Hand-over note after the visit to the rental firm.

They hire out handling cells to foundries, press shops and palletising lines. Their units change site every few months, run round the clock and get little care. They want a floor-mounted six-axis robot arm; its control cabinet stands apart. We plan 400 a year.

What it must do:
- Carry 165 kg, gripper included, with the centre of mass up to 150 mm in front of the tool flange and 150 mm off its axis.
- Reach at least 2.3 m from the base's turning axis to the wrist centre. Some cells have a pallet straight behind the robot, to be reached by turning either way.
- Move at 90°/s or more on the three main axes and 130°/s on the wrist axes, and repeat within ±0.3 mm.
- Weigh no more than 1,400 kg, the limit of their lorry crane.
- Know its position when switched on after six months in store.
- Let one fitter with hand tools and a hoist change any motor on site in half a shift.
- Live with dust and oil mist at 5 to 40 °C.
- If control is lost at any speed, hold the load and stay inside its working range.

What it must fit:
- Their steel plinths, with M20 threads at (±320, ±250) and (±250, ±320) mm and 16 mm dowel holes at (0, ±290) mm.
- Grippers for an ISO 9409-1-125-6-M10 flange.
- Three-phase 200 V servo supply from the cabinet.
- One 6 bar air line and twelve signal cores for the gripper, brought up to the elbow.

We have machining, grinding, sheet-metal, welding and paint shops. Regular suppliers cover plastics, extrusions, forgings, castings in iron and light metals, hydraulics, belts, springs, gears, drives and electronics.

The designer's answer:

## What 165 kg asks of six joints

The load weighs 1,619 N. With the flange 225 mm ahead of the wrist centre, its mass centre lies up to √(375² + 150²) = 404 mm from that centre. I take a lower arm of 1,150 mm and a forearm of 1,225 mm, raised 250 mm above the elbow. Leaning 76°, with the wrist level with the elbow, they reach 285 + 1,116 + 1,250 = 2,651 mm.

For the arm's own weight I estimate 230 kg for the lower arm and 245 kg for everything beyond it. The shoulder must then hold about 9,100 N m at full reach, and the elbow 1,619 N × 1.654 m + 970 = 3,650 N m.

## Help for the shoulder, and where the motors go

| Choice | Option | Result at the brief's limits |
|---|---|---|
| Shoulder load | Drive alone | 9,100 / (210 × 0.85) = 51 N m of motor, and a reducer above 7,000 N m |
| | Counterweight | 5,070 N m on a 0.5 m lever takes over 1,000 kg; breaks the mass limit |
| | **Spring balancer** | 36.2 kN × 0.14 m = 5,070 N m at full lean |
| Wrist motors | At the wrist | 31.5 kg × 9.81 × 1.25 m adds 390 N m, which takes the shoulder past its rating; cables cross turning axes |
| | **Above the elbow, with shafts** | Motors nearly balance about the elbow; no wire beyond it |
| Base stop | Fixed finger | Dog and finger, 40 mm each on a 294 mm radius, cost 16° of the turn |
| | **Sliding finger** | Moves 43 mm either way; gives the full turn |

The balancer is a can on two pins behind the shoulder. Its rod pulls on a crank of 140 mm at the arm's root. Two nested springs of 30 and 23 mm wire give about 102 and 67 N/mm, so the pull runs from 14 to 36 kN, at about 550 MPa in the wire. The most left to the drive comes near 40° of backward lean, with the forearm stretched out behind: about 7,200 − 21 kN × 0.107 m = 4,950 N m.

## Torque against drive

Three motors of 28.4 N m (71 peak) drive the main axes and three of 8.3 N m (23 peak) the wrist. I allow 85% efficiency, and cap each axis at its reducer's rating, or 2.5 times that at peak.

| Axis | Holding need, N m | Rated / peak, N m | Ratio | Full speed | Motor, rpm |
|---|---|---|---|---|---|
| Base turn (S) | acceleration only | 4,440 / 11,100 | 184 | 110°/s | 3,370 |
| Shoulder (L) | 4,950 | 5,070 / 12,670 | 210 | 110°/s | 3,850 |
| Elbow (U) | 3,650 | 4,400 / 11,000 | 185 | 110°/s | 3,390 |
| Forearm roll (R) | about 700 | 925 / 2,325 | 131 | 175°/s | 3,820 |
| Wrist bend (B) | about 700 | 930 / 2,325 | 140 | 150°/s | 3,510 |
| Tool turn (T) | 243 | 500 / 1,250 | 81 | 240°/s | 3,240 |

The motors may run at 4,000 rpm. All six reducers are cycloidal: an arcminute of play at the base moves the wrist 0.77 mm, which rules out a plain gear train as the last stage. Their main bearings also carry the links.

On R the tilt is 1,619 N × 0.63 m = 1,020 N m, plus about 140 for the wrist itself. Its bearings are ordered for 1,200.

## Three shafts through one forearm

The forearm narrows to about 120 mm outside and 95 mm inside. The load bends it by 1,619 N × 1.12 m / 110,000 mm³ = 16 MPa where it narrows ahead of the root.

Inside run a 50 mm tube for R, a 28 mm tube for B and a 12 mm shaft for T. The R and B motors stand 150 mm off the line. Direct gearing at 2.3:1 would need an R wheel 209 mm across; an idler brings it down to 69 mm. T is driven straight through a coupling. Mitre gears take B and T round the wrist, and three spur gears carry T along the hand.

Each shaft is fixed along its axis at one end and slides at the other, so it can grow with heat. The wrist axes are coupled, and the controller must correct for that.

## Pieces

| Pieces | Material | Process |
|---|---|---|
| Base, turret, lower arm, elbow housing, forearm, wrist body, hand housing, balancer can and cap | ductile iron | sand-cast, machined at the seats |
| Spur gears, pinions | 16MnCr5 | turned, hobbed, case-hardened, ground |
| R and B tubes, cross shafts, posts, cable sleeve, tool flange | steel C45 | turned; running seats ground |
| T shaft, balancer rod | hardened shafting | cut off and finished |
| Balancer springs | spring steel | hot-coiled, ends ground, peened, preset |
| Stop slider, stop dog | 42CrMo4 | milled; turned; both hardened |
| Motor plate | S235 | laser-cut, bored |
| Brackets, flat covers, connector plate, hatch | S235 | laser-cut, bent where needed |
| Elbow cover | S235 | laser-cut, middle pressed |
| Wrist cover | aluminium 6061-T6 | turned |

At 400 a year, patterns and core boxes give closed, hollow links without long welds. In return the shapes need 1 to 3° of draft, 2.5 mm of stock at machined faces and openings for the cores.

Motors, reducers, bearings, seals, mitre gears, connectors and buffers are bought. The three wrist reducers are made to our order.

## Leads, air and memory

Fourteen leads and hoses rise through the hollow base reducer. They fill 43% of a 68 mm bore. Those for the upper arm go on in one 56 mm bundle, clipped along the lower arm. The user's air and signals end at a bracket on the elbow.

An 8 Ah pack feeds the absolute encoders. At 0.1 mA it lasts 80,000 h by capacity. Its board has a spare socket, so the fresh pack goes in before the old one comes out.

## Building and mending

Base, S reducer and turret come first, then the L reducer, lower arm and balancer. The upper arm is built on a bench and joined through the U reducer. The loom is laid after that, and the connector box is closed last.

Each wrist motor comes out alone with its pinion or coupling. The L and U motors bring their input shafts with them. A motor takes its brake along, so the fitter must prop that axis first. Before release, each axis that gravity can turn needs a bolt-in lock for this, sized for its holding need. A jack screw, in place of the plug in the back of the balancer, unloads its pins. The shoulder then has up to 9,100 N m to hold, so its lock must bear that.

## Verdict on the brief

| Target | Verdict |
|---|---|
| 165 kg at the stated offset | **missed** in motion: all but the gentlest lift overloads R's bearings, see below. At rest every drive holds it by estimate, but L at 98% of its rating; to be tested |
| Reach 2.3 m | met, 2.65 m |
| Pallet behind, either way | **missed** for the far half: ±180° ends at the pallet's middle line, and the rest needs the turn the other way. Before release the base stop must allow more, set by the buyer's pallet; the leads then twist further |
| 90 and 130°/s | 110 and at least 150°/s lie within the motors' 4,000 rpm; with the full load to be tested |
| ±0.3 mm | to be tested |
| 1,400 kg | met on the estimate of 1,250 kg; to be weighed |
| Plinth, flange, 200 V | met: 22 mm holes over all eight threads, 16 mm dowel holes at (0, ±290) mm; six M10 on 125 mm; 200 V motors |
| Air and signals to the elbow | met: 8 mm bore hose, 10 bar fittings, 12-pole sockets |
| Six months in store | met by battery capacity, 80,000 h against 4,400 h |
| Motor change in half a shift | **missed** for every motor but S: without a lock, the axis can drop once the motor has taken its brake along. Where each lock bolts on, in whatever pose the motor fails, has to be worked out; the time is then to be tested |
| Dust, oil mist, 5 to 40 °C | the six axes are sealed, but the balancer's rod needs a wiper before release; to be tested |
| Hold the load without control | a brake on every motor, but its torque isn't settled: L's must hold 4,950 / 210 = 24 N m; to be specified, then tested |
| Stay in range at any speed | **missed** |
| Round the clock, little care | not shown: the life of reducers, bearings, grease and leads has to be worked out for the buyer's duty |
| Change of site | four M20 threads in the base take eye bolts, but below the mass centre: pose and slings have to be worked out |

On the last point, the load alone carries 165 × 5.8² / 2 = 2.8 kJ at full reach and speed. A buffer takes about 90 kN × 20 mm / 2 = 0.9 kJ. S, L and U therefore depend on the controller's monitored limits, and R, B and T have no end buffers at all. Before release, S, L and U need stops that absorb the energy of load, arm and drive, and the wrist axes need end stops; their strokes have to be worked out and may cost range.

Other weak spots:
- R's bearings have only about 40 N m of tilt in hand. A lift at 9.81 × 40 / 1,160 = 0.34 m/s² uses that up; before release they must be ordered for the tilt of an emergency stop, still to be worked out, which may thicken the wrist; at 1.15 × sin 40° + 1.25 = 1.99 m behind the shoulder, L has only (5,070 − 4,950) / (9.81 × 1.99) = 6 kg to spare for that.
- The T shaft runs at 3,240 rpm and should whirl near 5,000, an estimate to be tested.
- The foot of the balancer's cradle sees an estimated ±64 MPa against about 95 allowed, also to be tested.
- The wrist reducers have no catalogue substitute, so a supply of spares must be arranged before release.

None of the changes called for above before release is in the model yet: it still has the present base stop, buffers and R bearings, and it lacks the bolt-in locks, the wrist end stops and the rod's wiper.

design.py (build123d, millimetres) builds the pieces and their assembly, and ends with product, the parts list, where each made piece names the folder of its shop programs. Its other words: bodies: what moves as one, the first standing still; joins: how the copies of a body hold; joints: a tree, each at 0 in the pose drawn; stops: copies that meet at the end of a range; loops: pins that close a linkage; couples: gears, screws, belts and cables; followers: pushed along until they touch; springs: their two ends; cables: drawn only; order: each copy with the way it comes from, and how far; show: about six seconds of the product at work; stands: false if it is held, hung or bolted down; mounted: what a wall, door or bench holds; pushed: stays until it is moved on; yearly: how many are made in a year; spec: the ratings, loads, sizes and flows of such a product; drives: what moves each axis; tools: tool points with their payload; tolerances: datums, sizes and fits that matter, by piece. Part 1 of 5:

FILE: design.py
"""Six-axis handling robot for 165 kg: cast links, cycloidal reducers, a spring balancer and a shaft-driven wrist."""

import math
from functools import cache
from typing import NamedTuple

from build123d import *


# ---------------------------------------------------------------- kinds of feature

PITCH = {3: 0.5, 4: 0.7, 5: 0.8, 6: 1, 8: 1.25, 10: 1.5, 12: 1.75, 16: 2, 20: 2.5, 24: 3}  # ISO 261, coarse
CLEAR = {3: 3.4, 4: 4.5, 5: 5.5, 6: 6.6, 8: 9, 10: 11, 12: 13.5, 16: 17.5}  # ISO 273, medium
HEAD = {3: 5.5, 4: 7, 5: 8.5, 6: 10, 8: 13, 10: 16, 12: 18, 16: 24}  # ISO 4762
SINK = {4: 8, 5: 10, 6: 11, 8: 15, 10: 18, 12: 20, 16: 26}  # counterbores
DRILL_POINT = 140
LEAD = 0.5  # lead-in chamfer of seats, spigots and shaft ends
SLIP, TIGHT = 0.04, 0.02  # a spigot's clearance and a press fit's interference, both on the shaft
SEAT_TIGHT = {15: 0.01, 25: 0.015, 35: 0.015, 45: 0.02}  # m5, under a ball bearing of that bore
HUB_TIGHT = {12: 0.02, 25: 0.03, 44: 0.04}  # a keyed hub on a ground shaft of that size
DOWEL_PLAY, SLOT_SPARE = 0.1, 2  # the hole or slot that slips over a dowel is this much wider than it, and the slot this much longer
POST_SLIP = 0.01  # g5, under an inner ring that stands still
OVERSIZE = 0.05  # drawn cups and wrapped bushes are sold this much larger than their bores
CORD, CORD_GROOVE = 3, (4, 2.3)  # O-rings, and their grooves' width and depth
STOCK = 2.5  # left on a casting where it is machined
DRAFT, LEAST_DRAFT = 1.5, 1
X, Y, Z = Vector(1, 0, 0), Vector(0, 1, 0), Vector(0, 0, 1)
FLIP = Rot(180, 0, 0)


def at(x, y, z, normal=Z, across=None):
    """A place on a face: its z is the face's normal."""
    return Plane((x, y, z), x_dir=across or (Y if abs(normal.X) > 0.9 else X), z_dir=normal).location


def polar(radius, angle):
    return radius * math.cos(math.radians(angle)), radius * math.sin(math.radians(angle))


def spaced(count, start=0.0, skip=()):
    return tuple(start + 360 * k / count for k in range(count) if k not in skip)


def spots(place, points):
    return [place * Pos(*point) for point in points]


def ring(place, circle, angles):
    return spots(place, [polar(circle / 2, angle) for angle in angles])


def corners(width, height):
    return [(u * width / 2, v * height / 2) for u, v in ((1, 1), (-1, 1), (-1, -1), (1, -1))]


def oblong(size, radius):
    return [(*c, radius) for c in corners(*size[:2])]


def lean(high, angle=DRAFT):
    """How far a drafted wall leans over that height."""
    return high * math.tan(math.radians(angle))


class Holes(NamedTuple):
    """Like holes, each from its place down. kind: drill, flat (a counterbore), ream or tap."""

    places: list
    d: float
    depth: float
    kind: str = "drill"
    pitch: float = 0
    beyond: float = 0  # a tapped hole's pilot runs on this far
    point: int = DRILL_POINT


class Seat(NamedTuple):
    """A bored seat with a flat floor and a lead-in."""

    place: Location
    d: float
    depth: float
    lead: float = LEAD


class Slot(NamedTuple):
    """A milled slot with round ends, from its place down and along the place's x."""

    place: Location
    width: float
    length: float
    depth: float


def thread(places, size, depth, pitch=0, beyond=0):
    pitch = pitch or PITCH[size]
    return Holes(places, size, depth, "tap", pitch, beyond or 2 * pitch)


def zero_mark(place):
    """One of the two dimples that stand side by side across a joint when its axis is at zero"""
    return Holes([place], 4, 1.5, point=118)


class Screws(NamedTuple):
    """A set of ISO 4762 screws. Each place lies under a head; grip is what they clamp."""

    places: list
    size: int
    length: int
    grip: float

    def moved(self, to):
        return self._replace(places=[to * place for place in self.places])

    def clear(self, above=0.0):
        return Holes([p * Pos(Z=above) for p in self.places], CLEAR[self.size], above + self.grip + 1)

    def sunk(self, depth):
        return Holes([p * Pos(Z=depth) for p in self.places], SINK[self.size], depth, "flat")

    def tapped(self):
        return thread([p * Pos(Z=-self.grip) for p in self.places], self.size, self.length - self.grip + 2 * PITCH[self.size])


class Dowels(NamedTuple):
    """ISO 8734 pins, half in each of two pieces. Each place lies on the joint's face."""

    places: list
    d: int
    length: int

    def moved(self, to):
        return self._replace(places=[to * place for place in self.places])

    def reamed(self, side=Location()):
        return Holes([p * side for p in self.places], self.d, self.length / 2 + 1, "ream")

    def slipped(self, side=Location()):
        """The reamed holes of a piece that slips over the pins."""
        return self.reamed(side)._replace(d=self.d + DOWEL_PLAY)

    def one(self, n):
        return self._replace(places=[self.places[n]])

    def slot(self, register, play=DOWEL_PLAY):
        """In place of a single pin's hole: it points at the register, so that the pin only clocks the piece."""
        face = Plane(self.places[0])
        return Slot(at(*face.origin, face.z_dir, register.position - face.origin), self.d + play, self.d + SLOT_SPARE, self.reamed().depth)


class Key(NamedTuple):
    """A DIN 6885 key and the depths of its keyways."""

    width: int
    height: int
    length: int
    in_shaft: float
    in_hub: float


class Bearing(NamedTuple):
    number: str
    bore: int
    outside: int
    width: int
    tight: float = 0.01  # in its housing

    @property
    def journal(self):
        return self.bore + SEAT_TIGHT[self.bore]

    @property
    def seat(self):
        return self.outside - self.tight


class Gear(NamedTuple):
    module: float
    teeth: int
    width: int
    backlash: float = 0.12

    @property
    def radius(self):
        return self.module * self.teeth / 2

    @property
    def tip(self):
        return self.radius + self.module

    @property
    def bore(self):
        """Of the socket that takes it as a spline."""
        return 2 * (self.radius - self.module)


class Groove(NamedTuple):
    """A plain groove or neck of diameter d, cut into the diameter base."""

    d: float
    base: float
    z0: float
    z1: float


class Circlip(NamedTuple):
    """DIN 471 on a shaft, or DIN 472 in a bore, whose groove is the larger."""

    size: int
    groove: float
    thick: float
    wide: float

    @property
    def slot(self):
        return self.thick + (0.1 if self.thick < 2 else 0.15)

    def beside(self, face, side=1):
        """Its groove, to that side of the face which it holds."""
        return Groove(self.groove, self.size, *sorted((face, face + side * self.slot)))


class Turned(NamedTuple):
    """A turned piece along z from start: (diameter, where it ends) for each step, outside and inside."""

    start: float
    outside: list
    inside: list = ()
    grooves: list = ()

    @property
    def end(self):
        return self.outside[-1][1]

    def contour(self, inside=False):
        """The (radius, z) of one side, with a lead-in on each outer corner."""
        steps, sign = (self.inside, -1) if inside else (self.outside, 1)
        points, z0 = [], self.start
        for k, (d, z1) in enumerate(steps):
            r = d / 2
            first, last = (min(LEAD, sign * (d - steps[n][0]) / 2) if 0 <= n < len(steps) else LEAD for n in (k - 1, k + 1))
            points += [(r - sign * first, z0), (r, z0 + first)] if first > 0 else [(r, z0)]
            points += [(r, z1 - last), (r - sign * last, z1)] if last > 0 else [(r, z1)]
            z0 = z1
        return [p for p, q in zip(points, [None, *points]) if q is None or math.dist(p, q) > 1e-6]

    def profile(self):
        return self.contour() + (self.contour(True) if self.inside else [(0, self.start), (0, self.end)])[::-1]


class Wheel(NamedTuple):
    """A gear with a through bore, and its teeth from teeth_at on."""

    gear: Gear
    teeth_at: float
    blank: Turned
    keyway: tuple = ()  # shaft, key, from, to
    socket: tuple = ()  # spline, from, to


class Motor(NamedTuple):
    """An AC servo motor with brake and encoder. Its flange is z = 0, its shaft points down, its sockets face +x."""

    name: str
    kg: float
    rated: float
    peak: float
    square: int
    flange: int
    length: int
    cap: int
    pilot: float
    circle: int
    screw: int
    shaft: int
    reach: int
    key: Key
    end_screw: tuple  # how much of a pinion or washer it clamps, and its length
    power: int  # the power socket's thread
    core: int  # the stator's laminations: across, their bore and their length
    bore: int
    stack: int
    brake: int  # across its housing
    encoder: int  # across its cover

    def screws(self, place, length):
        return Screws(ring(place * Pos(Z=self.flange), self.circle, spaced(4, 45)), self.screw, length, self.flange)


class Reducer(NamedTuple):
    """A two-stage cycloidal reducer. Its carrier's face is z = 0."""

    kind: str
    ratio: int
    rated: int  # N m
    grams: tuple  # case, carrier, sun shaft, and each main bearing, disc and crank
    carrier: int
    pilot: int
    core: int
    body: int
    flange: int
    length: int
    flange_at: tuple
    case_holes: tuple  # circle, screw, angles
    carrier_holes: tuple
    dowel: tuple  # radius, angle, diameter
    through: bool = False  # the carrier's screws pass through it from behind
    play: float = 0  # its case's bore is this much over size

    @property
    def name(self):
        return f"{self.kind} reducer {self.ratio}:1, {self.rated} N m"

    @property
    def seat(self):
        return self.body + self.play

    def level(self, share):
        return round(share * self.length)

    def case_screws(self, length, behind=False, sunk=0):
        (circle, size, angles), (front, back) = self.case_holes, self.flange_at
        places = ring(Pos(Z=back - sunk if behind else front + sunk), circle, angles)
        return Screws([p if behind else p * FLIP for p in places], size, length, back - front - sunk)

    def carrier_screws(self, length, grip=0):
        circle, size, angles = self.carrier_holes
        if self.through:
            return Screws(ring(Pos(Z=self.level(0.86)), circle, angles), size, length, self.level(0.86))
        return Screws([p * FLIP for p in ring(Pos(Z=-grip), circle, angles)], size, length, grip)

    def dowels(self, place=Location()):
        radius, angle, d = self.dowel
        return Dowels(ring(place, 2 * radius, [angle]), d, 2 * d)


# ---------------------------------------------------------------- axes

SHOULDER_X, SHOULDER_Z = 285, 650
ARM, RISE, FOREARM, HAND = 1150, 250, 1225, 225  # shoulder to elbow, up to the forearm's line, to the wrist centre, to the flange
PAYLOAD = 165
POSE = {"S": -10, "L": -30, "U": 14, "R": 0, "B": 48, "T": 0}  # from arm upright and forearm square to it; forward and down count positive
TRAVEL = {"S": (-180, 180), "L": (-60, 76), "U": (-170, 66.5), "R": (-360, 360), "B": (-130, 130), "T": (-360, 360)}
OVERRUN = 0.5  # S, L and U meet their buffers this many degrees past their ranges
SPEED = {"S": 110, "L": 110, "U": 110, "R": 175, "B": 150, "T": 240}

ON_TURRET = Rot(Z=POSE["S"])
ON_ARM = ON_TURRET * Pos(SHOULDER_X, 0, SHOULDER_Z) * Rot(Y=POSE["L"])
ON_ELBOW = ON_ARM * Pos(Z=ARM) * Rot(Y=POSE["U"])
ON_WRIST = ON_ELBOW * Pos(FOREARM, 0, RISE) * Rot(X=POSE["R"])
ON_HAND = ON_WRIST * Rot(Y=POSE["B"])

# ---------------------------------------------------------------- bought units, in the usual sizes of their class

MAIN_MOTOR = Motor("AC servo motor 200 V 4.4 kW 28.4 N m, 4000 rpm at most, 180 square, with oil seal, 24 V brake and absolute encoder", 25, 28.4, 71, 180, 18, 196, 30, 114.3, 200, 12, 35, 79, Key(10, 8, 56, 5, 3.3), (4, 25), 40, 166, 120, 80, 132, 80)
WRIST_MOTOR = Motor("AC servo motor 200 V 1.3 kW 8.3 N m, 4000 rpm at most, 130 square, with oil seal, 24 V brake and absolute encoder", 10.5, 8.3, 23, 130, 12, 155, 40, 110, 145, 8, 22, 45, Key(6, 6, 28, 3.5, 2.8), (6, 20), 28, 120, 82, 50, 116, 78)
MOTOR_SHOULDER, MOTOR_PILOT = 10, 4  # the shaft's shoulder and the pilot stand this far out of the flange
SOCKET_HIGH, SIGNAL_THREAD = 24, 16  # the motors' keyed round sockets
PILOT_HIGH = 3  # of a carrier

S_REDUCER = Reducer("hollow cycloidal", 48, 4900, (29000, 62000, 14000, 2600, 9800, 2500), 368, 280, 124, 400, 460, 150, (72, 100), (432, 12, spaced(16, 11.25)), (324, 12, (*spaced(24, 0, (8, 15, 16, 17, 18, 20, 21, 22)), 272)), (162, 82.5, 12), play=0.16)
L_BOLTS = tuple(half + angle for half in spaced(2) for angle in (30, 52, 98, 111, 124, 137, 150))  # in opposite pairs, so that they clamp the face evenly
L_REDUCER = Reducer("cycloidal", 210, 7000, (23000, 40000, 2100, 1600, 5800, 1900), 320, 200, 60, 350, 468, 115, (65, 83), (440, 12, spaced(24)), (250, 16, L_BOLTS), (125, 0, 12), play=0.03)
U_REDUCER = Reducer("cycloidal", 185, 4400, (10000, 17000, 2100, 700, 2600, 750), 216, 120, 60, 240, 290, 115, (73, 93), (266, 12, spaced(16, 11.25)), (168, 12, spaced(16, 11.25)), (84, 0, 10), play=0.03)
# The wrist's three are built to the robot maker's order, to the wrist's outline and its allowed moments; R's main bearings are ordered for 1,200 N m of tilt
WRIST_BOLTS = tuple(post + side for post in spaced(3) for side in (-21, 0, 21))
R_REDUCER = Reducer("hollow cycloidal", 57, 930, (2800, 3200, 800, 130, 500, 140), 116, 62, 52, 130, 160, 100, (4, 21), (146, 8, spaced(12)), (92, 10, WRIST_BOLTS), (46, 60, 6), True)
B_REDUCER = Reducer("cycloidal", 79, 930, (2100, 2500, 450, 110, 380, 110), 130, 66, 44, 144, 180, 54, (24, 38), (164, 6, spaced(24, 7.5)), (92, 10, WRIST_BOLTS), (46, 60, 6), True)
T_REDUCER = Reducer("cycloidal", 81, 500, (2600, 2000, 220, 80, 280, 90), 98, 40, 30, 112, 156, 69, (5, 27), (136, 6, spaced(16, 11.25)), (60, 10, spaced(8, 22.5)), (41, 0, 6))
INPUT_WIDE = 6  # of the sun shafts' bearings
INPUT_FACE = 146  # from the L and U carriers' faces to their motors' flanges
INPUT_SCREW = Screws([Pos(Z=INPUT_FACE - MAIN_MOTOR.reach - 15) * FLIP], MAIN_MOTOR.screw, 35, 15)  # draws their sun shafts onto the motors' shoulders
EFFICIENCY, OVERLOAD = 0.85, 2.5  # a reducer bears so many times its rated torque in starting and stopping

R_BEARING, B_BEARING, IDLER_BEARING, SIDE_BEARING = Bearing("6009", 45, 75, 16), Bearing("6907", 35, 55, 10), Bearing("6005", 25, 47, 12), Bearing("6202", 15, 35, 11)
PINION_BEARING, SUPPORT_BEARING, CROSS_BEARING = Bearing("6305", 25, 62, 17), Bearing("6909", 45, 68, 12), Bearing("6902", 15, 28, 7)
PIN_NEEDLES, SHAFT_NEEDLES, ROD_BUSH = Bearing("NK40/30", 40, 50, 30, 0.05), Bearing("HK1210", 12, 16, 10), Bearing("PAP5040", 50, 55, 40)
PINION_NEEDLES, BACKING_WASHER, STACK_SHIM = Bearing("HK2512", 25, 32, 12), (50, 61.9, 3), (50, 61.9, 1)  # both rings are DIN 988, 50 x 62
THRUST_NEEDLES, PIN_WASHER, SHIM = Bearing("AXK1226", 12, 26, 4), Bearing("PAW28", 28, 48, 1.5), 0.5
SLEEVE_SEAL, TUBE_SEAL, SUPPORT_SEAL, PIN_SEAL = Bearing("A", 80, 100, 10), Bearing("A", 45, 62, 7), Bearing("A", 45, 72, 8), Bearing("G", 40, 50, 4)
B_TUBE_SEAL, T_SHAFT_SEAL = Bearing("G", 28, 35, 4), Bearing("G", 12, 16, 3)
BORE_CLIPS = {clip.size: clip for clip in (Circlip(28, 29.4, 1.2, 2.9), Circlip(55, 58, 2, 5), Circlip(75, 78, 2.5, 6.6))}
SHAFT_CLIPS = {clip.size: clip for clip in (Circlip(12, 11.5, 1, 1.8), Circlip(15, 14.3, 1, 2.2), Circlip(25, 23.9, 1.2, 3), Circlip(35, 33, 1.5, 3.9))}
TUBE_KEY, SMALL_KEY = Key(8, 5, 16, 3, 2.3), Key(4, 4, 10, 2.5, 1.8)
PORT_THREAD, PORT_PITCH = 10, 1  # grease nipples and plugs
# The buffers and the softer pad are urethane on a steel floor. Each gives its stroke under about 90 kN, more than any drive's peak with gravity, and takes 1 kJ;
# its screw's head then still lies 12 deep, and nothing else meets. With the brakes that stops the rated load from 80% of full speed on U, and at full reach from
# half of it on S and L. The controller's monitored limits brake each axis before it gets there.
BUFFER_HIGH, BUFFER_FLOOR, BUFFER_STROKE = 46, 6, 20
STOP_PAD, STOP_PAD_PITCH = (84, 56, BUFFER_HIGH), 44
BUFFER = (50, 44, BUFFER_HIGH)
STOP_DOWEL = (16, 32)  # two of these take the blow from each stop block, and from the S stop's housing
CLIP_BORE, CLIP_BAND, CLIP_WIDTH, CLIP_LUG = 56, 2, 30, 44  # P-clips, whose rubber lining grips the harness
CLIP_RISE = CLIP_BORE / 2 + CLIP_BAND
LEAD_CLIP_BORE, LEAD_CLIP_LUG = 42, 34  # for its bare leads
LEAD_CLIP_RISE = LEAD_CLIP_BORE / 2 + CLIP_BAND
CORE_HOLE = 40
BUNDLE_D, SIGNAL_D = 56, 8  # the harness and its leads; "A" stands for the user's air hose and signal lead
POWER_D = dict.fromkeys("SLU", 18) | dict.fromkeys("RBTA", 12)
USER_THREAD, USER_PITCH, USER_HIGH = 16, 1.5, 20  # their fittings at both ends


def ports(places, wall):
    return thread(places, PORT_THREAD, 11, PORT_PITCH, wall - 9)


def buffer_screws(places):
    return Screws([place * Pos(Z=BUFFER_FLOOR) for place in places], 8, 20, BUFFER_FLOOR)


def pad_screws(place):
    return buffer_screws(spots(place, [(-STOP_PAD_PITCH / 2, 0), (STOP_PAD_PITCH / 2, 0)]))


def lead_d(axis, kind):
    return SIGNAL_D if kind else POWER_D[axis]


# ---------------------------------------------------------------- base

FOOT_HIGH, DRUM_RADIUS, DRUM_TOP, SHROUD_TOP = 45, 242, 200, 294  # the drum runs on past the reducer's seat as a shroud
FOOT = [(335, 190, 60), (386, 305, 25), (386, 362, 22), (268, 362, 40), (150, 318, 80)]  # one corner of the plate
ANCHOR_POINTS = corners(640, 500) + corners(500, 640)  # eight M20 anchors
ANCHOR_BOSS, ANCHOR_TOP = 54, 52
LIFT_POINTS, LIFT_BOSS = corners(692, 648), 44  # four M20 eye bolts lift the whole robot
DRUM = [(0, 20), (280, 20), (280, FOOT_HIGH), (DRUM_RADIUS + 10, FOOT_HIGH, 22), (DRUM_RADIUS + 5.5, 211, 3), (DRUM_RADIUS + 2, 215, 3), (DRUM_RADIUS, SHROUD_TOP, 3), (0, SHROUD_TOP)]
BOX_BACK, BOX_HALF = -470, 146
BOX_SIDE = [(BOX_BACK, 28), (-190, 28), (-190, 188), (-350, 192, 14), (-355, 392, 16), (-428, 392, 16), (-440, 354, 10), (BOX_BACK, 350)]
BOX_MOUTH = (230, 250)
BOX_ROOM = [(BOX_BACK - 10, 65), (-400, 65, 40), (-330, 44, 40), (-180, 44), (-180, 112), (-262, 112, 10), (-262, 175, 10), (-364, 178, 20), (-369, 377, 12), (-416, 377, 12), (-436, 315, 10), (BOX_BACK - 10, 315)]
ENTRY_PLACE, ENTRY_SIZE, ENTRY_WALL = at(-300, 0, 86, -X, Y), (158, 54), 10  # a wall shuts the box off; the leads pass it in a split rubber seal that grips them
ENTRY_ROWS, ENTRY_PITCH = (("B0", "R0", "U0", "U1", "S0", "R1", "S1"), ("L1", "L0", "B1", "T1", "T0", "A1", "A0")), 21  # axis, and 0 for power or 1 for signals
ENTRY_POINTS = {(axis, int(kind)): ((k - 3) * ENTRY_PITCH, (n - 0.5) * ENTRY_PITCH) for n, row in enumerate(ENTRY_ROWS) for k, (axis, kind) in enumerate(row)}
EARTH_PLACE, EARTH_BOSS, LUG_THICK = at(-375, 50, 250, -X, -Z), 22, 1  # milled bright and masked from the paint
EARTH_WASHER = (6.4, 11, 0.7)
EARTH_SCREW = Screws([EARTH_PLACE * Pos(Z=LUG_THICK + EARTH_WASHER[2])], 6, 12, LUG_THICK + EARTH_WASHER[2])
FLOOR_Z = 130  # top of the grease room's floor
BASE_CELLAR = [(0, -10), (230, -10), (226, 112, 20), (0, 112)]
FOOT_RECESS, FOOT_RECESS_DEEP = [(300, 196, 30), (206, 270, 30)], 20
BASE_WELL = [(0, FLOOR_Z - 3), (70, FLOOR_Z - 3), (206, FLOOR_Z - 3, 10), (206, 156), (197.5, 164), (197.5, DRUM_TOP), (231.5, DRUM_TOP), (233, SHROUD_TOP + 10), (0, SHROUD_TOP + 10)]
S_FACE = DRUM_TOP + S_REDUCER.flange_at[1]
S_PLACE = Pos(Z=S_FACE) * FLIP
S_CASE_SCREWS = S_REDUCER.case_screws(50).moved(S_PLACE)

SLEEVE_D = SLEEVE_SEAL.bore
SLEEVE = Turned(-18, [(SLEEVE_D + 4 * TIGHT, 0), (84, 236), (SLEEVE_D, 258)], [(68, 258)])  # guards the cables in the S reducer
SLEEVE_BORE = [(38.5, SLEEVE.start), (34, SLEEVE.start, 4), (34, SLEEVE.end, 4), (38.5, SLEEVE.end)]  # rounded where they rub

PANEL = at(BOX_BACK, 0, 190, -X, -Y)  # the connector plate and all on it
PANEL_SIZE, PANEL_THICK = (278, 300), 4
PANEL_CORD = [(*c, 10) for c in corners(BOX_MOUTH[0] + 13, BOX_MOUTH[1] + 13)]  # its seal's line, inside the screws
PANEL_SCREWS = Screws(spots(Pos(Z=PANEL_THICK), corners(260, 282) + [(130, 0), (-130, 0), (0, 141), (0, -141)]), 6, 12, PANEL_THICK)
INLET_POINTS, INLET_CUTOUT, INLET_HOLES = [(58 * (1.5 - k), -58) for k in range(4)], (35, 65), (32, 83)  # size 10 B rectangular connectors
MODULE_SIZE, MODULE_PITCH = (28, 19), 19.2  # three contact modules clip into each from behind
INLET_SCREWS = Screws([Pos(*p, PANEL_THICK + 4) * Pos(*c) for p in INLET_POINTS for c in corners(*INLET_HOLES)], 4, 8, 4)
USER_INLETS = [Pos(x, 10) * FLIP for x in (-63, -25)]  # air, and signals
GASKET_THICK, GASKET_FITTED = 2, 1.6
HATCH_AT, HATCH_SIZE, HATCH_MOUTH = Pos(0, 80), (216, 98), (184, 66)  # the battery and its board come out on this hatch, and the plate stays on
HATCH_PLACE = HATCH_AT * Pos(Z=PANEL_THICK + GASKET_FITTED)
HATCH_SCREWS = Screws(spots(Pos(Z=PANEL_THICK), [(x, y) for x in (-100, -34, 34, 100) for y in (-41, 41)]), 4, 10, PANEL_THICK + GASKET_FITTED)
BOARD_AT, BOARD_SIZE, BOARD_HOLES, BOARD_THICK, STANDOFF = (48, 0), (80, 60), (70, 50), 1.6, 10
BOARD_PLACE = Pos(*BOARD_AT, -STANDOFF) * FLIP
BOARD_SCREWS = Screws(spots(BOARD_PLACE * Pos(Z=BOARD_THICK), corners(*BOARD_HOLES)), 3, 6, BOARD_THICK)
BATTERY_PLACE, BATTERY_SIZE = Pos(-44, 0) * Rot(Z=90) * FLIP, (54, 60, 28)
BATTERY_SCREWS = Screws(spots(BATTERY_PLACE * Pos(Z=4), [(0, 38), (0, -38)]), 4, 8, 4)


def sheet_taps(screws):
    return thread([p * Pos(Z=-screws.grip) for p in screws.places], screws.size, PANEL_THICK + 2)


PANEL_TAPS = [sheet_taps(INLET_SCREWS), sheet_taps(HATCH_SCREWS.moved(HATCH_PLACE)), thread(USER_INLETS, USER_THREAD, PANEL_THICK + 3, USER_PITCH)]
HATCH_TAPS = [sheet_taps(BATTERY_SCREWS), thread(spots(Pos(*BOARD_AT, PANEL_THICK), corners(*BOARD_HOLES)), 3, PANEL_THICK + 2)]

# The S stop. A dog under the turret's nose pushes a slider from either side onto its buffer, so the turret makes one whole turn and no more.
DOG_RADIUS, DOG_D, DOG_OUT, DOG_IN, DOG_BOSS = 294, 40, 34, 60, 84
DOG = Turned(-DOG_OUT, [(DOG_D + 2 * TIGHT, DOG_IN)])
SLIDE_PLACE, SLIDE_HOUSING = at(-DOG_RADIUS, 0, 202, Z, Y), (320, 84, 60)
SLIDER_FOOT, SLIDER_FINGER, SLIDE_PLAY = (70, 58, 46), (40, 32, 90), 0.5
SLIDE_TRAVEL = round((DOG_D + SLIDER_FINGER[0]) / 2 + DOG_RADIUS * math.radians(OVERRUN))
SLIDE_END, SLIDE_WELL, SLIDE_CORNER = SLIDER_FOOT[0] / 2 + BUFFER_HIGH + SLIDE_TRAVEL, (32, 72), 11  # each buffer lands in an open well, where it has room to bulge
SLIDE_WELLS = spots(Location(), [(side * (SLIDE_END - SLIDE_WELL[0] / 2), 0) for side in (1, -1)])
SLIDE_ROOM, SLIDE_SLOT = ((2 * SLIDE_END - SLIDE_WELL[0], wide) for wide in (SLIDER_FOOT[1] + 2 * SLIDE_PLAY, SLIDER_FINGER[1] + 4 * SLIDE_PLAY))
SLIDE_SPAN = SLIDE_END + SLIDE_HOUSING[0] / 2
SLIDE_SCREWS = Screws(spots(Pos(Z=SLIDE_HOUSING[2] - 16), corners(SLIDE_SPAN, 46)), 16, 65, SLIDE_HOUSING[2] - 16)
SLIDE_DOWELS = Dowels(ring(Location(), SLIDE_SPAN, spaced(2)), *STOP_DOWEL)
SLIDE_HOLES = [SLIDE_SCREWS.sunk(16), SLIDE_SCREWS.clear(), SLIDE_DOWELS.slipped(FLIP)]
S_BUFFERS = [at(side * SLIDER_FOOT[0] / 2, 0, SLIDER_FOOT[2] / 2, side * X) for side in (1, -1)]
S_MARK_ANGLE = 162

BASE_PORT = at(0, DRUM_RADIUS + 14, 146, Y)  # grease inlet
BASE_SEATS = [Seat(at(0, 0, DRUM_TOP), S_REDUCER.seat, 42, 1), Seat(at(0, 0, FLOOR_Z), SLEEVE_D, 20)]
BASE_HOLES = [S_CASE_SCREWS.tapped(), PANEL_SCREWS.moved(PANEL).tapped(), ports([BASE_PORT], 54), SLIDE_DOWELS.moved(SLIDE_PLACE).reamed(),
              Holes(spots(Pos(Z=ANCHOR_TOP), ANCHOR_POINTS), 22, ANCHOR_TOP + STOCK + 1), Holes(spots(Pos(Z=FOOT_HIGH), [(0, 290), (0, -290)]), 16, FOOT_HIGH + STOCK + 1, "ream")]
BASE_JIG_HOLES = [EARTH_SCREW.tapped(), SLIDE_SCREWS.moved(SLIDE_PLACE).tapped(), thread(spots(Pos(Z=ANCHOR_TOP), LIFT_POINTS), 20, 34), zero_mark(at(*polar(390, S_MARK_ANGLE), BOX_SIDE[4][1]))]

# ---------------------------------------------------------------- turret and balancer

SKIRT_RADIUS, TABLE_TOP = 332, 385
TABLE = [(0, S_FACE), (SKIRT_RADIUS, S_FACE), (SKIRT_RADIUS - 2, 352, 20), (296, TABLE_TOP, 30), (0, TABLE_TOP)]
TABLE_POCKET = [(190, S_FACE - 10), (314, S_FACE - 10), (312, 345, 12), (290, 365, 12), (192, 365, 12)]
TABLE_RIBS = {19: 28, 34: 28, 50: 22, 74: 18, 109: 18, 148: 18, 180: 30, 198: 30, 216: 30, 250: 18, 289: 18, 334: 18}  # angle: thickness
GEAR_ROOM_TOP = 362
NOSE = [(200, -118), (335, -98, 28), (335, 98, 28), (200, 118)]  # its corners pass the connector box by 9
CENTRE_GEAR, S_PINION = Gear(2.5, 92, 28), Gear(2.5, 24, 32)
S_MOTOR_PLACE = at(*polar(CENTRE_GEAR.radius + S_PINION.radius, 115), 403, Z, Y)
S_PILOT_DEEP = 8
PINION_ROOM = [(0, 10), (MAIN_MOTOR.pilot / 2 - STOCK, 10), (MAIN_MOTOR.pilot / 2 - STOCK, -S_PILOT_DEEP), (36, -S_PILOT_DEEP), (36, -88, 2), (15, -88), (15, -113), (0, -113)]  # below the motor's flange
S_MOTOR_SCREWS = MAIN_MOTOR.screws(S_MOTOR_PLACE, 40)
S_CARRIER_SCREWS = S_REDUCER.carrier_screws(90, 68).moved(S_PLACE)
SEAL_FLOOR = TABLE_TOP - 12

L_FACE = -5
L_PLACE = at(0, L_FACE, 0, Y)  # from the shoulder's centre
SHOULDER = Pos(SHOULDER_X, 0, SHOULDER_Z)
WALL_Y = L_FACE + L_REDUCER.flange_at[1]
SHOULDER_DRUM = [(0, WALL_Y), (236, WALL_Y), (236, 116, 8), (204, 139, 20), (134, 139), (130, L_FACE + INPUT_FACE), (0, L_FACE + INPUT_FACE)]
PEDESTAL, PEDESTAL_THICK = [(35, 356), (296, 356), (306, 396, 40), (400, 446), (400, 650), (52, 650)], 50
DRUM_CHIN = [(470, 600), (520, 590, 10), (496, 520, 30), (446, 464, 10), (400, 470)]
DRUM_LUG = [(254, 860), (306, 860), (304, 932, 6), (256, 932, 6)]
BUTTRESS_PLAN = [(124, 110), (300, 110), (284, 136, 20), (208, 212, 14), (124, 220, 10)]  # a closed box behind the wall, cored from below
BUTTRESS_SIDE = [(110, 370), (224, 370), (214, 424, 30), (140, 556), (110, 556)]
BUTTRESS_ROOM = [(146, 114, 8), (246, 114, 8), (196, 192, 8), (146, 196, 8)], [(110, 350), (200, 350), (189, 404, 20), (140, 476, 12), (110, 460)]
CABLE_EYE = (92, 447)  # the S and L leads pass the wall here, over a rounded edge
CABLE_EYE_BORE = [(0, -10), (41, -10), (41, 0), (29, 0, 11), (29, PEDESTAL_THICK + 10), (0, PEDESTAL_THICK + 10)]
GRIP_PLACE, GRIP_D, GRIP_LONG = at(CABLE_EYE[0], WALL_Y + PEDESTAL_THICK, CABLE_EYE[1], Y), 2 * CABLE_EYE_BORE[3][0], 30  # a split rubber plug grips them there, so that they twist in the sleeve alone
GRIP_POINTS = {("S", 0): polar(14, 235), ("S", 1): polar(16, 145), ("L", 0): polar(14, 55), ("L", 1): polar(16, 325)}
L_MOTOR_PLACE = SHOULDER * at(0, L_FACE + INPUT_FACE, 0, Y, -X)
L_MOTOR_SCREWS = MAIN_MOTOR.screws(L_MOTOR_PLACE, 35)
L_RING = L_REDUCER.case_screws(40).moved(SHOULDER * L_PLACE)
# The L stops: two steel blocks lie on the reducer's flange, each under three screws of its ring and on two dowels, for which the flange comes reamed.
# Angles run from straight ahead downward.
BLOCK_RADII, BLOCK_HALF, BLOCK_THICK, BLOCK_SUNK = (195, 250), 22, 65, 25
BLOCK_ANGLES, BLOCK_BOLTS, BLOCK_PINS, RING_RADIUS = (30, 270), (-15, 0, 15), (-7.5, 7.5), L_REDUCER.case_holes[0] / 2
BLOCKS = [SHOULDER * L_PLACE * Rot(Z=angle) * Pos(RING_RADIUS, 0, L_REDUCER.flange_at[0]) * FLIP for angle in BLOCK_ANGLES]
BLOCK_SCREWS = Screws(ring(Pos(-RING_RADIUS, 0, BLOCK_THICK - BLOCK_SUNK), 2 * RING_RADIUS, BLOCK_BOLTS), 12, L_RING.length + BLOCK_THICK - BLOCK_SUNK, L_RING.grip + BLOCK_THICK - BLOCK_SUNK)
BLOCK_DOWELS = Dowels(ring(Pos(X=-RING_RADIUS), 428, BLOCK_PINS), *STOP_DOWEL)
BLOCK_HOLES = [BLOCK_SCREWS.sunk(BLOCK_SUNK), BLOCK_SCREWS.clear()._replace(depth=BLOCK_THICK - BLOCK_SUNK + 1), BLOCK_DOWELS.reamed(FLIP), zero_mark(Pos(BLOCK_RADII[0] + 6 - RING_RADIUS, 0, BLOCK_THICK))]
L_CASE_SCREWS = L_RING._replace(places=[p for p, angle in zip(L_RING.places, L_REDUCER.case_holes[2]) if all(abs(angle - middle) > BLOCK_HALF for middle in BLOCK_ANGLES)])

CAN_Y, TRUNNION_X, TRUNNION_Z, CRANK = -140, -240, 634, 140  # the balancer's plane, its pivot, and its lever on the lower arm
CRADLE_Z, CRADLE_OUTER, CRADLE_INNER, CRADLE_DROP = 620, 206, 172, 17
CRADLE_SIDE = [(-330, 400), (-60, 400), (-60, 640, 40), (-200, 700, 60), (-300, 700, 50), (-330, 620, 60)]
CRADLE_FAR = -192  # the far half ends short of the S motor and the reducer's screws
CRADLE_FOOT = [(-272, -140, 40), (-214, -232, 12), (-190, -236, 10), (-194, 14, 14), (-304, 14, 14), (-302, -70, 80)]
CRADLE_ROOM = [(-276, -70, 8), (-220, -52, 8), (-220, -18, 8), (-276, -18, 8)], [(-80, 350), (0, 350), (0, 470), (-80, 416)]  # its foot is cored from below, between two ribs
CRADLE_RIBS, CRADLE_RIB = (9, 22, 36), (-305, -100, 11)  # angles below the level; from, to, radius
PIN_D, PIN_LONG, PIN_HEAD, PIN_HEAD_HIGH, PIN_BOSS = PIN_NEEDLES.bore, 88, 76, 8, 96
CAN_HALF, PIN_END_PLAY = 168, 0.3  # each trunnion pin passes a seal and the needles, and ends on a thrust washer that places the can sideways
PIN_INSIDE = PIN_SEAL.width + PIN_NEEDLES.width
EAR_HALF = CAN_HALF - PIN_INSIDE + PIN_LONG
EARS = [at(TRUNNION_X, CAN_Y + side * EAR_HALF, TRUNNION_Z, side * Y) for side in (-1, 1)]
PIN = Turned(-PIN_LONG, [(PIN_D - TIGHT, 0), (PIN_HEAD, PIN_HEAD_HIGH)])
PIN_SCREWS = Screws(ring(Pos(Z=PIN_HEAD_HIGH), 60, spaced(4, 45)), 6, 20, PIN_HEAD_HIGH)
PIN_PORT, PIN_GREASE_AT = Pos(Z=PIN_HEAD_HIGH), (-46, -73)  # one way opens under the middle of the eye's needles, one under the can's, both on the unloaded side
PIN_WAYS = [ports([PIN_PORT], 12), Holes([PIN_PORT], 6, PIN_HEAD_HIGH - PIN_GREASE_AT[1] + 3), Holes([at(PIN_D / 2, 0, z, X) for z in PIN_GREASE_AT], 3, PIN_D / 2 - 1)]

EYE_AT = (SHOULDER * Rot(Y=POSE["L"]) * Pos(-CRANK, CAN_Y, 0)).position
EYE_WAY = EYE_AT - Vector(TRUNNION_X, CAN_Y, TRUNNION_Z)
ON_CAN = ON_TURRET * Plane((TRUNNION_X, CAN_Y, TRUNNION_Z), x_dir=EYE_WAY, z_dir=EYE_WAY.cross(Y)).location
ON_ROD = ON_CAN * Pos(X=EYE_WAY.length)
CAN_BACK, CAN_FRONT, CAN_MOUTH = -326, 240, 252  # its mouth stands back so far that the arm clears it with the buffer squeezed
CAN = [(0, CAN_BACK), (30, CAN_BACK), (151, CAN_BACK + 6, 34), (152, 164, 8), (157, 172, 4), (157, CAN_FRONT, 3), (0, CAN_FRONT)]
CAN_ROOM = [(0, CAN_BACK + 20), (40, CAN_BACK + 20), (138, CAN_BACK + 21, 22), (139, CAN_FRONT - 72, 20), (CAN_MOUTH / 2 - STOCK, CAN_FRONT - 40), (CAN_MOUTH / 2 - STOCK, CAN_FRONT + 10), (0, CAN_FRONT + 10)]
CAN_PORT, CAN_VENT, CAN_DRAIN = at(45, 0, 162), Pos(X=130) * Rot(X=24) * Pos(Z=154), at(CAN_BACK + 54, 0, -153, -Z)
JACK_PLACE, JACK_THREAD, JACK_PITCH = at(CAN_BACK, 0, 0, -X), 36, 2
CAN_SEATS = [Seat(at(CAN_FRONT, 0, 0, X), CAN_MOUTH, 44, 1), *(Seat(at(0, side * CAN_HALF, 0, side * Y), PIN_NEEDLES.seat, PIN_INSIDE + PIN_END_PLAY + PIN_WASHER.width) for side in (-1, 1))]
CAP_D, CAP_THICK, CAP_SPIGOT, CAP_BOSS, CAP_BOSS_LONG = 299, 24, 6, 92, 96
CAP_FIT = CAN_MOUTH - 0.2
CAP_PLACE, CAP_END = at(CAN_FRONT, 0, 0, X), -CAP_SPIGOT - CAP_BOSS_LONG
CAP_SUNK = 10.5  # the heads lie below the face, which the lower arm passes
CAP_SCREWS = Screws(ring(Pos(Z=CAP_THICK - CAP_SUNK), 274, spaced(12, 15)), 10, 35, CAP_THICK - CAP_SUNK)
CAP_HOLES = [CAP_SCREWS.sunk(CAP_SUNK), CAP_SCREWS.clear()]
CAN_HOLES = [CAP_SCREWS.moved(CAP_PLACE).tapped(), thread([JACK_PLACE], JACK_THREAD, 24, JACK_PITCH, 1), ports([CAN_PORT], 36), Holes([CAN_VENT, CAN_DRAIN], 10, 22)]  # no finger passes the vent or the drain
ROD_D, ROD_LONG, ROD_THREAD, ROD_STUDS = ROD_BUSH.bore, 508, 24, (32, 58)  # rod
EYE_RADIUS, EYE_THICK, EYE_SHANK, EYE_NECK = 44, PIN_NEEDLES.width + 2 * PIN_SEAL.width, 115, 60
PISTON_D, PISTON_THICK, PISTON_STEPS = 244, 20, ((185, 8), (130, 36))
ROD_RELIEF, ROD_THREAD_LONG = (19.5, 6), 36
ROD = Turned(-ROD_LONG - ROD_STUDS[1], [(ROD_THREAD, -ROD_LONG), (ROD_D, 0), ROD_RELIEF, (ROD_THREAD, ROD_STUDS[0])])
NUT_FLOOR = 10  # the nut lies in a recess of the piston
PISTON = Turned(-PISTON_THICK, [(PISTON_D, 0), *PISTON_STEPS], [(56, NUT_FLOOR), (ROD_THREAD + 0.5, PISTON_STEPS[1][1])])
EYE_THREAD = thread([at(-EYE_SHANK, 0, 0, -X)], ROD_THREAD, ROD_STUDS[0] + 6)
LOCK_D, LOCK_AT = 6, 24  # a spring pin locks the eye on the rod. Its hole is drilled through both once they are tight; here each has its own
EYE_LOCK, ROD_LOCK = (Holes([place], LOCK_D, deep) for place, deep in ((at(LOCK_AT - EYE_SHANK, EYE_NECK / 2, 0, Y), EYE_NECK + 1), (at(0, ROD_THREAD / 2, LOCK_AT, Y), ROD_THREAD + 1)))
EYE_SEAT = Seat(Pos(Z=EYE_THICK / 2), PIN_NEEDLES.seat, EYE_THICK)
CAP = [(0, CAP_END), (CAP_BOSS / 2 - 3, CAP_END, 3), (CAP_BOSS / 2, -22, 4), (63, -20, 3), (64, -CAP_SPIGOT), (CAN_MOUTH / 2 + STOCK, -CAP_SPIGOT), (CAN_MOUTH / 2 + STOCK, 0), (CAP_D / 2, 0), (CAP_D / 2 - 1, CAP_THICK), (0, CAP_THICK)]
CAP_SEAT = Seat(Pos(Z=CAP_THICK), ROD_BUSH.outside, CAP_THICK - CAP_END + 1)
PISTON_X = EYE_WAY.length - EYE_SHANK - ROD_LONG - PISTON_STEPS[1][1]  # its face under the outer spring
# The springs pull 14 to 36 kN. Off the robot the eye's shoulders rest on the cap and hold them; to fit or draw the pins, a jack screw takes the place of
# the plug in the can's back and pushes the rod out. They are 51CrV4 at 47 HRC, wound opposite ways, ground at both ends, shot-peened and preset.
# At full reach they bear 550 MPa, 35% of their strength, and are 87 and 72 short of solid; with the buffer squeezed, 73 and 58.
SPRINGS = {"outer": (30, 246, 7.75, 600), "inner": (23, 178, 11, 576)}  # wire, outside, active coils, free length
SPRING_FOOT = {"outer": PISTON_X, "inner": PISTON_X + PISTON_STEPS[0][1]}
SPRING_LONG = {name: CAN_FRONT - CAP_SPIGOT - foot for name, foot in SPRING_FOOT.items()}

SHEET, SHEET_RADIUS = 4, 6  # the harness brackets
BRACKET_PLACE = Rot(Z=19) * at(0, -331, 366, -Y)  # on the skirt: x along it, y up, z outward
BRACKET_PATH = [(-18, 0), (36, 0), (36, -46), (138, -46)]  # its inner face, as (up, outward)
BRACKET_FRONT = [(-54, -18), (50, -18), (74, 12), (74, 24), (4, 24), (4, 52), (-16, 66), (-16, 138), (-224, 138), (-224, 54), (-54, 54)]
BRACKET_SCREWS = Screws(spots(Pos(Z=SHEET), [(-35, 0), (35, 0)]), 8, 20, SHEET)
TURRET_CLIPS = [at(x, 114, BRACKET_PATH[-1][1] + SHEET, Z, -Y) for x in (-204, -88, -42)]
LEAD_CLIP = at(-129, -56, TABLE_TOP, Z, Vector(5, -2))  # holds the upper arm's leads down on the table, under the balancer's swing
LEAD_CLIP_SCREW = Screws([Pos(LEAD_CLIP_LUG, 0, 2 * CLIP_BAND)], 6, 12, 2 * CLIP_BAND)

TURRET_PORTS = [at(-20, -100, TABLE_TOP), SHOULDER * at(0, L_FACE + INPUT_FACE, 112, Y)]
DOG_SEAT = Seat(at(DOG_RADIUS, 0, S_FACE, -Z), DOG_D, DOG_IN)
TURRET_SEATS = [Seat(at(0, 0, S_FACE, -Z), S_REDUCER.pilot, 8, 1), Seat(S_MOTOR_PLACE, MAIN_MOTOR.pilot, S_PILOT_DEEP), Seat(at(0, 0, S_MOTOR_PLACE.position.Z), SLEEVE_SEAL.outside, S_MOTOR_PLACE.position.Z - SEAL_FLOOR, 0),
                Seat(SHOULDER * at(0, WALL_Y, 0, -Y), L_REDUCER.seat, 34, 1), Seat(L_MOTOR_PLACE, MAIN_MOTOR.pilot, 33), *(Seat(ear, PIN_D, EAR_HALF - CRADLE_INNER + 2) for ear in EARS)]
TURRET_SLOT = S_REDUCER.dowels(S_PLACE).slot(S_PLACE)  # the carrier's pilot centres the turret
TURRET_HOLES = [S_CARRIER_SCREWS.sunk(35), S_CARRIER_SCREWS.clear()._replace(depth=S_CARRIER_SCREWS.grip + STOCK + 1), S_MOTOR_SCREWS.tapped(), L_RING.tapped(), L_MOTOR_SCREWS.tapped(),
                *(PIN_SCREWS.moved(ear).tapped() for ear in EARS), BRACKET_SCREWS.moved(BRACKET_PLACE).tapped(), ports(TURRET_PORTS[:1], 25), ports(TURRET_PORTS[1:], 31)]
TURRET_JIG_HOLES = [LEAD_CLIP_SCREW.moved(LEAD_CLIP).tapped(), thread([at(280, WALL_Y + 23, DRUM_LUG[2][1])], 20, 34), zero_mark(at(*polar(272, S_MARK_ANGLE), TABLE_TOP))]  # the M20 lifts the casting

# ---------------------------------------------------------------- lower arm

ARM_PARTING, ARM_WALL = -128, 14
# height, rear, front, outer side, inner side, and the two legs of the front chamfer and of the rear one
ARM_ROWS = [(-70, -20, 162, -68, 40, 20, 20, 14, 14), (10, -28, 195, -140, 36, 56, 52, 14, 14), (120, -26, 195, -194, 12, 66, 52, 14, 14), (250, -20, 185, -208, -22, 78, 62, 18, 20),
            (420, -32, 163, -226, -44, 78, 60, 36, 44), (580, -60, 137, -245, -60, 72, 50, 42, 48), (760, -104, 112, -257, -76, 66, 46, 40, 44), (930, -130, 95, -259, -104, 52, 36, 32, 36),
            (1050, -124, 94, -258, -108, 46, 34, 28, 34), (1130, -110, 96, -254, -108, 40, 30, 24, 30)]
ARM_HOLLOW = (130, 975)
ROOT_RADIUS, ROOT_Y, ROOT_RECESS, ROOT_FLOOR = 192, (-72, 46), 168, -34
HEAD_RADIUS, HEAD_Y, HEAD_RECESS, HEAD_LEDGE, HEAD_FLOOR = 140, (-264, -148), 114, -246, -229
U_FACE = -205
U_PLACE = at(0, U_FACE, 0, Y)  # from the elbow's centre
ELBOW = Pos(Z=ARM)
L_CARRIER_SCREWS = L_REDUCER.carrier_screws(50, 26).moved(L_PLACE)
U_CARRIER_SCREWS = U_REDUCER.carrier_screws(40, 22).moved(ELBOW * U_PLACE)
CHEEK_Y, FORK_HALF = -186, 22
CHEEK = [(-CRANK - 72, -10, 42), (-CRANK + 12, -68, 42), (24, 172), (24, 290), (-8, 290), (-40, 172, 160)]  # the outer side of the rod's fork
CHEEK_EDGE = [(-150, -90), (CHEEK_Y + 3, -90), (CHEEK_Y + 3, 40, 300), (-201, 190, 300), (-203, 300), (-150, 300)]
CHEEK_HOLES = Holes([p * Pos(Z=175) for p, angle in zip(L_CARRIER_SCREWS.places, L_BOLTS) if 200 < angle < 260], 28, 48)  # two screws and their driver pass the cheek
CRANK_PLACE = at(-CRANK, CHEEK_Y, 0, -Y, -X)
CORE_HOLES = [at(-48, -262, 923, -Y), at(70, -20, 300, Y)]

HAT_PLACE = at(36, -254, 548, -Y, Z)  # on the arm's side: x along the arm, y rearward
HAT_PATH, HAT_WIDE = [(-98, 0), (-56, 0), (-56, 26), (56, 26), (56, 0), (98, 0)], 64
HAT_SCREWS = Screws(spots(Pos(Z=SHEET), [(-82, 0), (82, 0)]), 8, 16, SHEET)
ARM_CLIPS = [at(x, 30, HAT_PATH[2][1] + SHEET, Z, -Y) for x in (-27, 27)]
U_PAD_PLACE, U_PAD_SEAT = at(87, -176, 972, X, Z), (STOP_PAD[0] + 8, STOP_PAD[1] + 8)  # the pad stands in a shallow pocket
SIDE_BOSS = at(92, -218, 282, -Y)  # tapped, for the user's fittings
# A lug on the root carries a buffer on each flank, which meets its block face to face
L_LUG_ANGLES = (BLOCK_ANGLES[0] + BLOCK_HALF - TRAVEL["L"][0] + OVERRUN, BLOCK_ANGLES[1] - BLOCK_HALF - TRAVEL["L"][1] - OVERRUN)
L_LUG_TOP, BLOCK_CLEAR, L_BUFFER_RADIUS = 41, 4, BLOCK_RADII[0] + BUFFER[0] / 2  # the lug passes 7 off the heads of the ring's screws
L_LUG_Y = L_LUG_TOP - BUFFER[1]
L_BUFFERS = [L_PLACE * Rot(Z=angle) * at(L_BUFFER_RADIUS, side * BUFFER_HIGH, L_LUG_Y + BUFFER[1] / 2 - L_FACE, -side * Y) for angle, side in zip(L_LUG_ANGLES, (1, -1))]
L_LUG_SIDE = [(170, -36), (ROOT_RADIUS - 4, -36), (226, L_LUG_Y, 10), (260, L_LUG_Y), (260, L_LUG_TOP), (170, L_LUG_TOP)]  # its gusset, as (radius, y)
L_LUG_PLAN = [tuple(Vector(u, side * BUFFER_HIGH).rotate(Axis.Z, angle))[:2] for angle, side in zip(L_LUG_ANGLES, (1, -1)) for u in (L_LUG_SIDE[0][0], BLOCK_RADII[0] + BUFFER[0])[::side]]
BLOCK_WAY_Y = L_FACE + L_REDUCER.flange_at[0] - BLOCK_THICK - BLOCK_CLEAR
BLOCK_WAY = [(ROOT_RECESS, BLOCK_WAY_Y), (300, BLOCK_WAY_Y), (300, 100), (ROOT_RECESS, 100)]  # beside its root, the arm clears the blocks
# The elbow's lug meets the yellow pad in front, and behind a buffer on an ear
U_LUG_BACK, U_BUFFER_RADIUS, EAR_WIDE = 40, 205, BUFFER[1] + 4
EAR_PLACE = ELBOW * Rot(Y=TRAVEL["U"][0] - OVERRUN - U_LUG_BACK) * Pos(Z=BUFFER_HIGH)
U_EAR, U_BUFFER = [(130, 0), (234, 0, 4), (234, 24, 10), (200, 130), (130, 130)], EAR_PLACE * at(U_BUFFER_RADIUS, U_PAD_PLACE.position.Y, 0, -Z)
HEAD_EYE = ELBOW * at(0, -217, HEAD_RADIUS + 3)  # an M16 eye bolt lifts the arm
COVER_PLACE, COVER_THICK, COVER_HOLE = ELBOW * at(0, HEAD_LEDGE, 0, -Y), 3, 20  # the hole in each cover reaches a grease plug
COVER_CROWN = (56, 68, 5)  # its pressed middle: the radii of top and foot, and its height
COVER_SCREWS = Screws(ring(Pos(Z=COVER_THICK), 210, spaced(4, 45)), 5, 12, COVER_THICK)
ROOT_COVER, ROOT_COVER_CUT = at(0, ROOT_FLOOR - 17, 0, -Y), -86  # its straight edge clears the crank's boss
ROOT_SCREWS = Screws(ring(Pos(Z=COVER_THICK), 70, spaced(3)), 5, 12, COVER_THICK)
ARM_PORTS = [at(0, ROOT_FLOOR, 0, -Y), ELBOW * at(0, HEAD_FLOOR, 0, -Y)]
ARM_SEATS = [Seat(L_PLACE * Pos(Z=3), L_REDUCER.carrier + 6, 3, 0), Seat(L_PLACE, L_REDUCER.pilot, PILOT_HIGH + 1), Seat(ELBOW * U_PLACE * Pos(Z=3), U_REDUCER.carrier + 6, 3, 0), Seat(ELBOW * U_PLACE, U_REDUCER.pilot, PILOT_HIGH + 1),
             Seat(CRANK_PLACE, PIN_D, PIN_LONG + 1), Seat(COVER_PLACE * Pos(Z=HEAD_LEDGE - HEAD_Y[0]), 2 * HEAD_RECESS, HEAD_LEDGE - HEAD_Y[0], 1), *(Seat(place, CORE_HOLE, 30) for place in CORE_HOLES)]
ARM_SLOTS = [reducer.dowels(place).slot(place) for reducer, place in ((L_REDUCER, L_PLACE), (U_REDUCER, ELBOW * U_PLACE))]
ARM_HOLES = [CHEEK_HOLES, L_CARRIER_SCREWS.sunk(3), L_CARRIER_SCREWS.clear(), U_CARRIER_SCREWS.sunk(2), U_CARRIER_SCREWS.clear(),
             PIN_SCREWS.moved(CRANK_PLACE).tapped(), HAT_SCREWS.moved(HAT_PLACE).tapped(), COVER_SCREWS.moved(COVER_PLACE).tapped(), ROOT_SCREWS.moved(ROOT_COVER).tapped(), pad_screws(U_PAD_PLACE).tapped(), ports(ARM_PORTS, 28)]
ARM_JIG_HOLES = [buffer_screws([*L_BUFFERS, U_BUFFER]).tapped(), thread([HEAD_EYE, SIDE_BOSS], 16, 27), zero_mark(Rot(Y=BLOCK_ANGLES[0]) * at(ROOT_RADIUS - 1, BLOCK_WAY_Y - 5, 0, X)), zero_mark(ELBOW * Rot(Y=-135) * at(HEAD_RADIUS, -156, 0, X))]

# ---------------------------------------------------------------- elbow housing and forearm

BARREL_RADIUS, BARREL_Y = 148, U_FACE + U_REDUCER.flange_at[1]
CASING_Y, NOSE_X = (-84, 66), 338
CASING_SIDE = [(-112, -141, 64), (122, -142, 60), (200, -120, 22), (298, 54, 6), (290, 64, 6), (328, 175, 30), (328, RISE), (135, RISE), (135, 111, 20), (-112, 111, 32)]
CASING_ROOM = [(-100, -129, 52), (120, -130, 48), (192, -109, 14), (279, 51, 22), (298, 116, 22), (308, 168, 12), (198, 168, 12), (152, 150, 12), (150, 100, 18), (-100, 100, 20)]  # at its open side
MOTOR_BAY = [(-200, -40), (-70, -40, 80), (184, 70), (-200, 70)]  # in plan: the casing's walls run out beside the U motor
BAY_RIBS, BAY_RIB, CASING_FLOOR = (113, 189), 10, 18  # two ribs across the casing, one of them behind the stop lug, their edges' thickness, and the side wall
WEB, WEB_THICK = [(-70, 100), (-20, 184, 40), (140, 184), (140, 100)], 14  # shields the motors on the harness side
CREST, CREST_HALF = [(125, 300), (125, 346, 10), (200, 370, 20), (212, 402, 8), (300, 402, 12), (326, 330), (326, 300)], 42
CREST_ROOM = [(218, 300), (220, 376, 12), (298, 376, 12), (302, 300)]
U_LUG_Y, U_LUG_FOOT = U_PAD_PLACE.position.Y - STOP_PAD[1] / 2, (10, 16)  # the stop lug's tip, and the flare at its root
U_LUG_FRONT = [Vector(U_PAD_PLACE.position.X + BUFFER_HIGH + back, U_PAD_PLACE.position.Z - ARM + along).rotate(Axis.Z, TRAVEL["U"][1] + OVERRUN) for back, along in ((0, 50), (0, -44), (14, -44))]
U_LUG = [*((p.X, p.Y, 5) for p in U_LUG_FRONT), *((*polar(U_BUFFER_RADIUS + out, U_LUG_BACK), 5) for out in (27, -31))]  # its flanks land flat on the pad and the buffer; 90 kN bend it by 170 MPa
U_MOTOR_PLACE = at(0, U_FACE + INPUT_FACE, 0, Y, -X)
U_MOTOR_SCREWS = MAIN_MOTOR.screws(U_MOTOR_PLACE, 35)
U_CASE_SCREWS = U_REDUCER.case_screws(40).moved(U_PLACE)

# The gear room and all in it are. The R and B motors each drive their wheel through an idler, at 6 m/s at most.
REAR_PINION, IDLER, WHEELS = Gear(1.5, 20, 18), Gear(1.5, 72, 16), {"R": Gear(1.5, 46, 16), "B": Gear(1.5, 36, 16)}
MOTOR_X, PLATE_THICK, ROOM_FRONT, ROOM_WALL, NOSE_FLOOR = 95, 22, 202, 10, 308
ROOM_X, LOBE, IDLER_ROOM = MOTOR_X + PLATE_THICK, 81, IDLER.tip + 6.5
MOTOR_SPAN, MOTOR_ANGLES = 150, {"R": 26.5, "B": -26.5}


def idler_point(axis):
    near, far = WHEELS[axis].radius + IDLER.radius, IDLER.radius + REAR_PINION.radius
    return polar(near, MOTOR_ANGLES[axis] + math.degrees(math.acos((near ** 2 + MOTOR_SPAN ** 2 - far ** 2) / (2 * near * MOTOR_SPAN))))


MOTOR_POINTS = {axis: polar(MOTOR_SPAN, angle) for axis, angle in MOTOR_ANGLES.items()} | {"T": (0, 0)}  # (y, z) from the forearm's line
IDLER_POINTS = {axis: idler_point(axis) for axis in MOTOR_ANGLES}
PLATE_PLACE = at(MOTOR_X, 0, RISE, X)
PLATE_BOSS = 12


def on_rim(**angles):
    return [tuple(Vector(MOTOR_POINTS[axis]) + Vector(polar(LOBE + 8, angle)))[:2] for axis in angles for angle in angles[axis]]


PLATE_POINTS, PLATE_PINS = on_rim(T=(90, 150, 210, 270), R=(118, 60, -20), B=(-118, -60, -20)), on_rim(R=(89,), B=(-89,))
PLATE_SCREWS = Screws([p * FLIP for p in spots(Pos(Z=9), PLATE_POINTS)], 8, 25, PLATE_THICK - 9)
PLATE_DOWELS = Dowels(spots(Pos(Z=PLATE_THICK), PLATE_PINS), 8, 16)
WRIST_MOTOR_PLACES = {axis: at(*point, 0, -Z, Y if axis == "T" else X) for axis, point in MOTOR_POINTS.items()}
WRIST_MOTOR_SCREWS = Screws([p for place in WRIST_MOTOR_PLACES.values() for p in WRIST_MOTOR.screws(place, 25).places], WRIST_MOTOR.screw, 25, WRIST_MOTOR.flange)
# The R and B pinions end in journals, which run in needle bearings in the gear room's front wall; the motors' own bearings take under a third of the tooth force
NEEDLES_X, NEEDLES_BOSS, NEEDLES_FRONT = ROOM_FRONT - 4, 48, ROOM_FRONT + 20
NEEDLE_SEATS = [Seat(at(NEEDLES_X, y, RISE + z, -X), PINION_NEEDLES.outside, PINION_NEEDLES.width + 2) for y, z in (MOTOR_POINTS[axis] for axis in "RB")]
PLATE_BORE = 60  # each motor goes in and out by itself, with its pinion or coupling on
PLATE_SEATS = [Seat(place, WRIST_MOTOR.pilot, MOTOR_PILOT + 1) for place in WRIST_MOTOR_PLACES.values()]
POSTS = spots(Pos(Z=PLATE_THICK), IDLER_POINTS.values())
POST_SEATS = [Seat(post, 20, 5) for post in POSTS]
POST_SCREW = Screws([Pos(Z=22)], 10, 40, 22 + POST_SEATS[0].depth)
PLATE_PORT = at(0, -73, 0, -Z)  # grease outlet
PLATE_HOLES = [PLATE_SCREWS.sunk(9), PLATE_SCREWS.clear()._replace(depth=PLATE_SCREWS.grip + STOCK + 1), WRIST_MOTOR_SCREWS.tapped(), PLATE_DOWELS.one(0).reamed()]
PLATE_PLAY, PLATE_FLANK = 0.05, 0.015  # the second dowel's slot sets the gears' centres, so it is closer than the others, and each flank is held to this
PLATE_SLOT = PLATE_DOWELS.one(1).slot(PLATE_DOWELS.places[0], PLATE_PLAY)
PLATE_JIG_HOLES = [ports([PLATE_PORT], PLATE_THICK - 1), thread([post * Pos(Z=-seat.depth) for post, seat in zip(POSTS, POST_SEATS)], POST_SCREW.size, PLATE_THICK - 2)]

TUBE_PLACE = at(NOSE_X, 0, RISE, X)
DRUM_END = FOREARM - 174 - R_REDUCER.flange_at[1] - NOSE_X
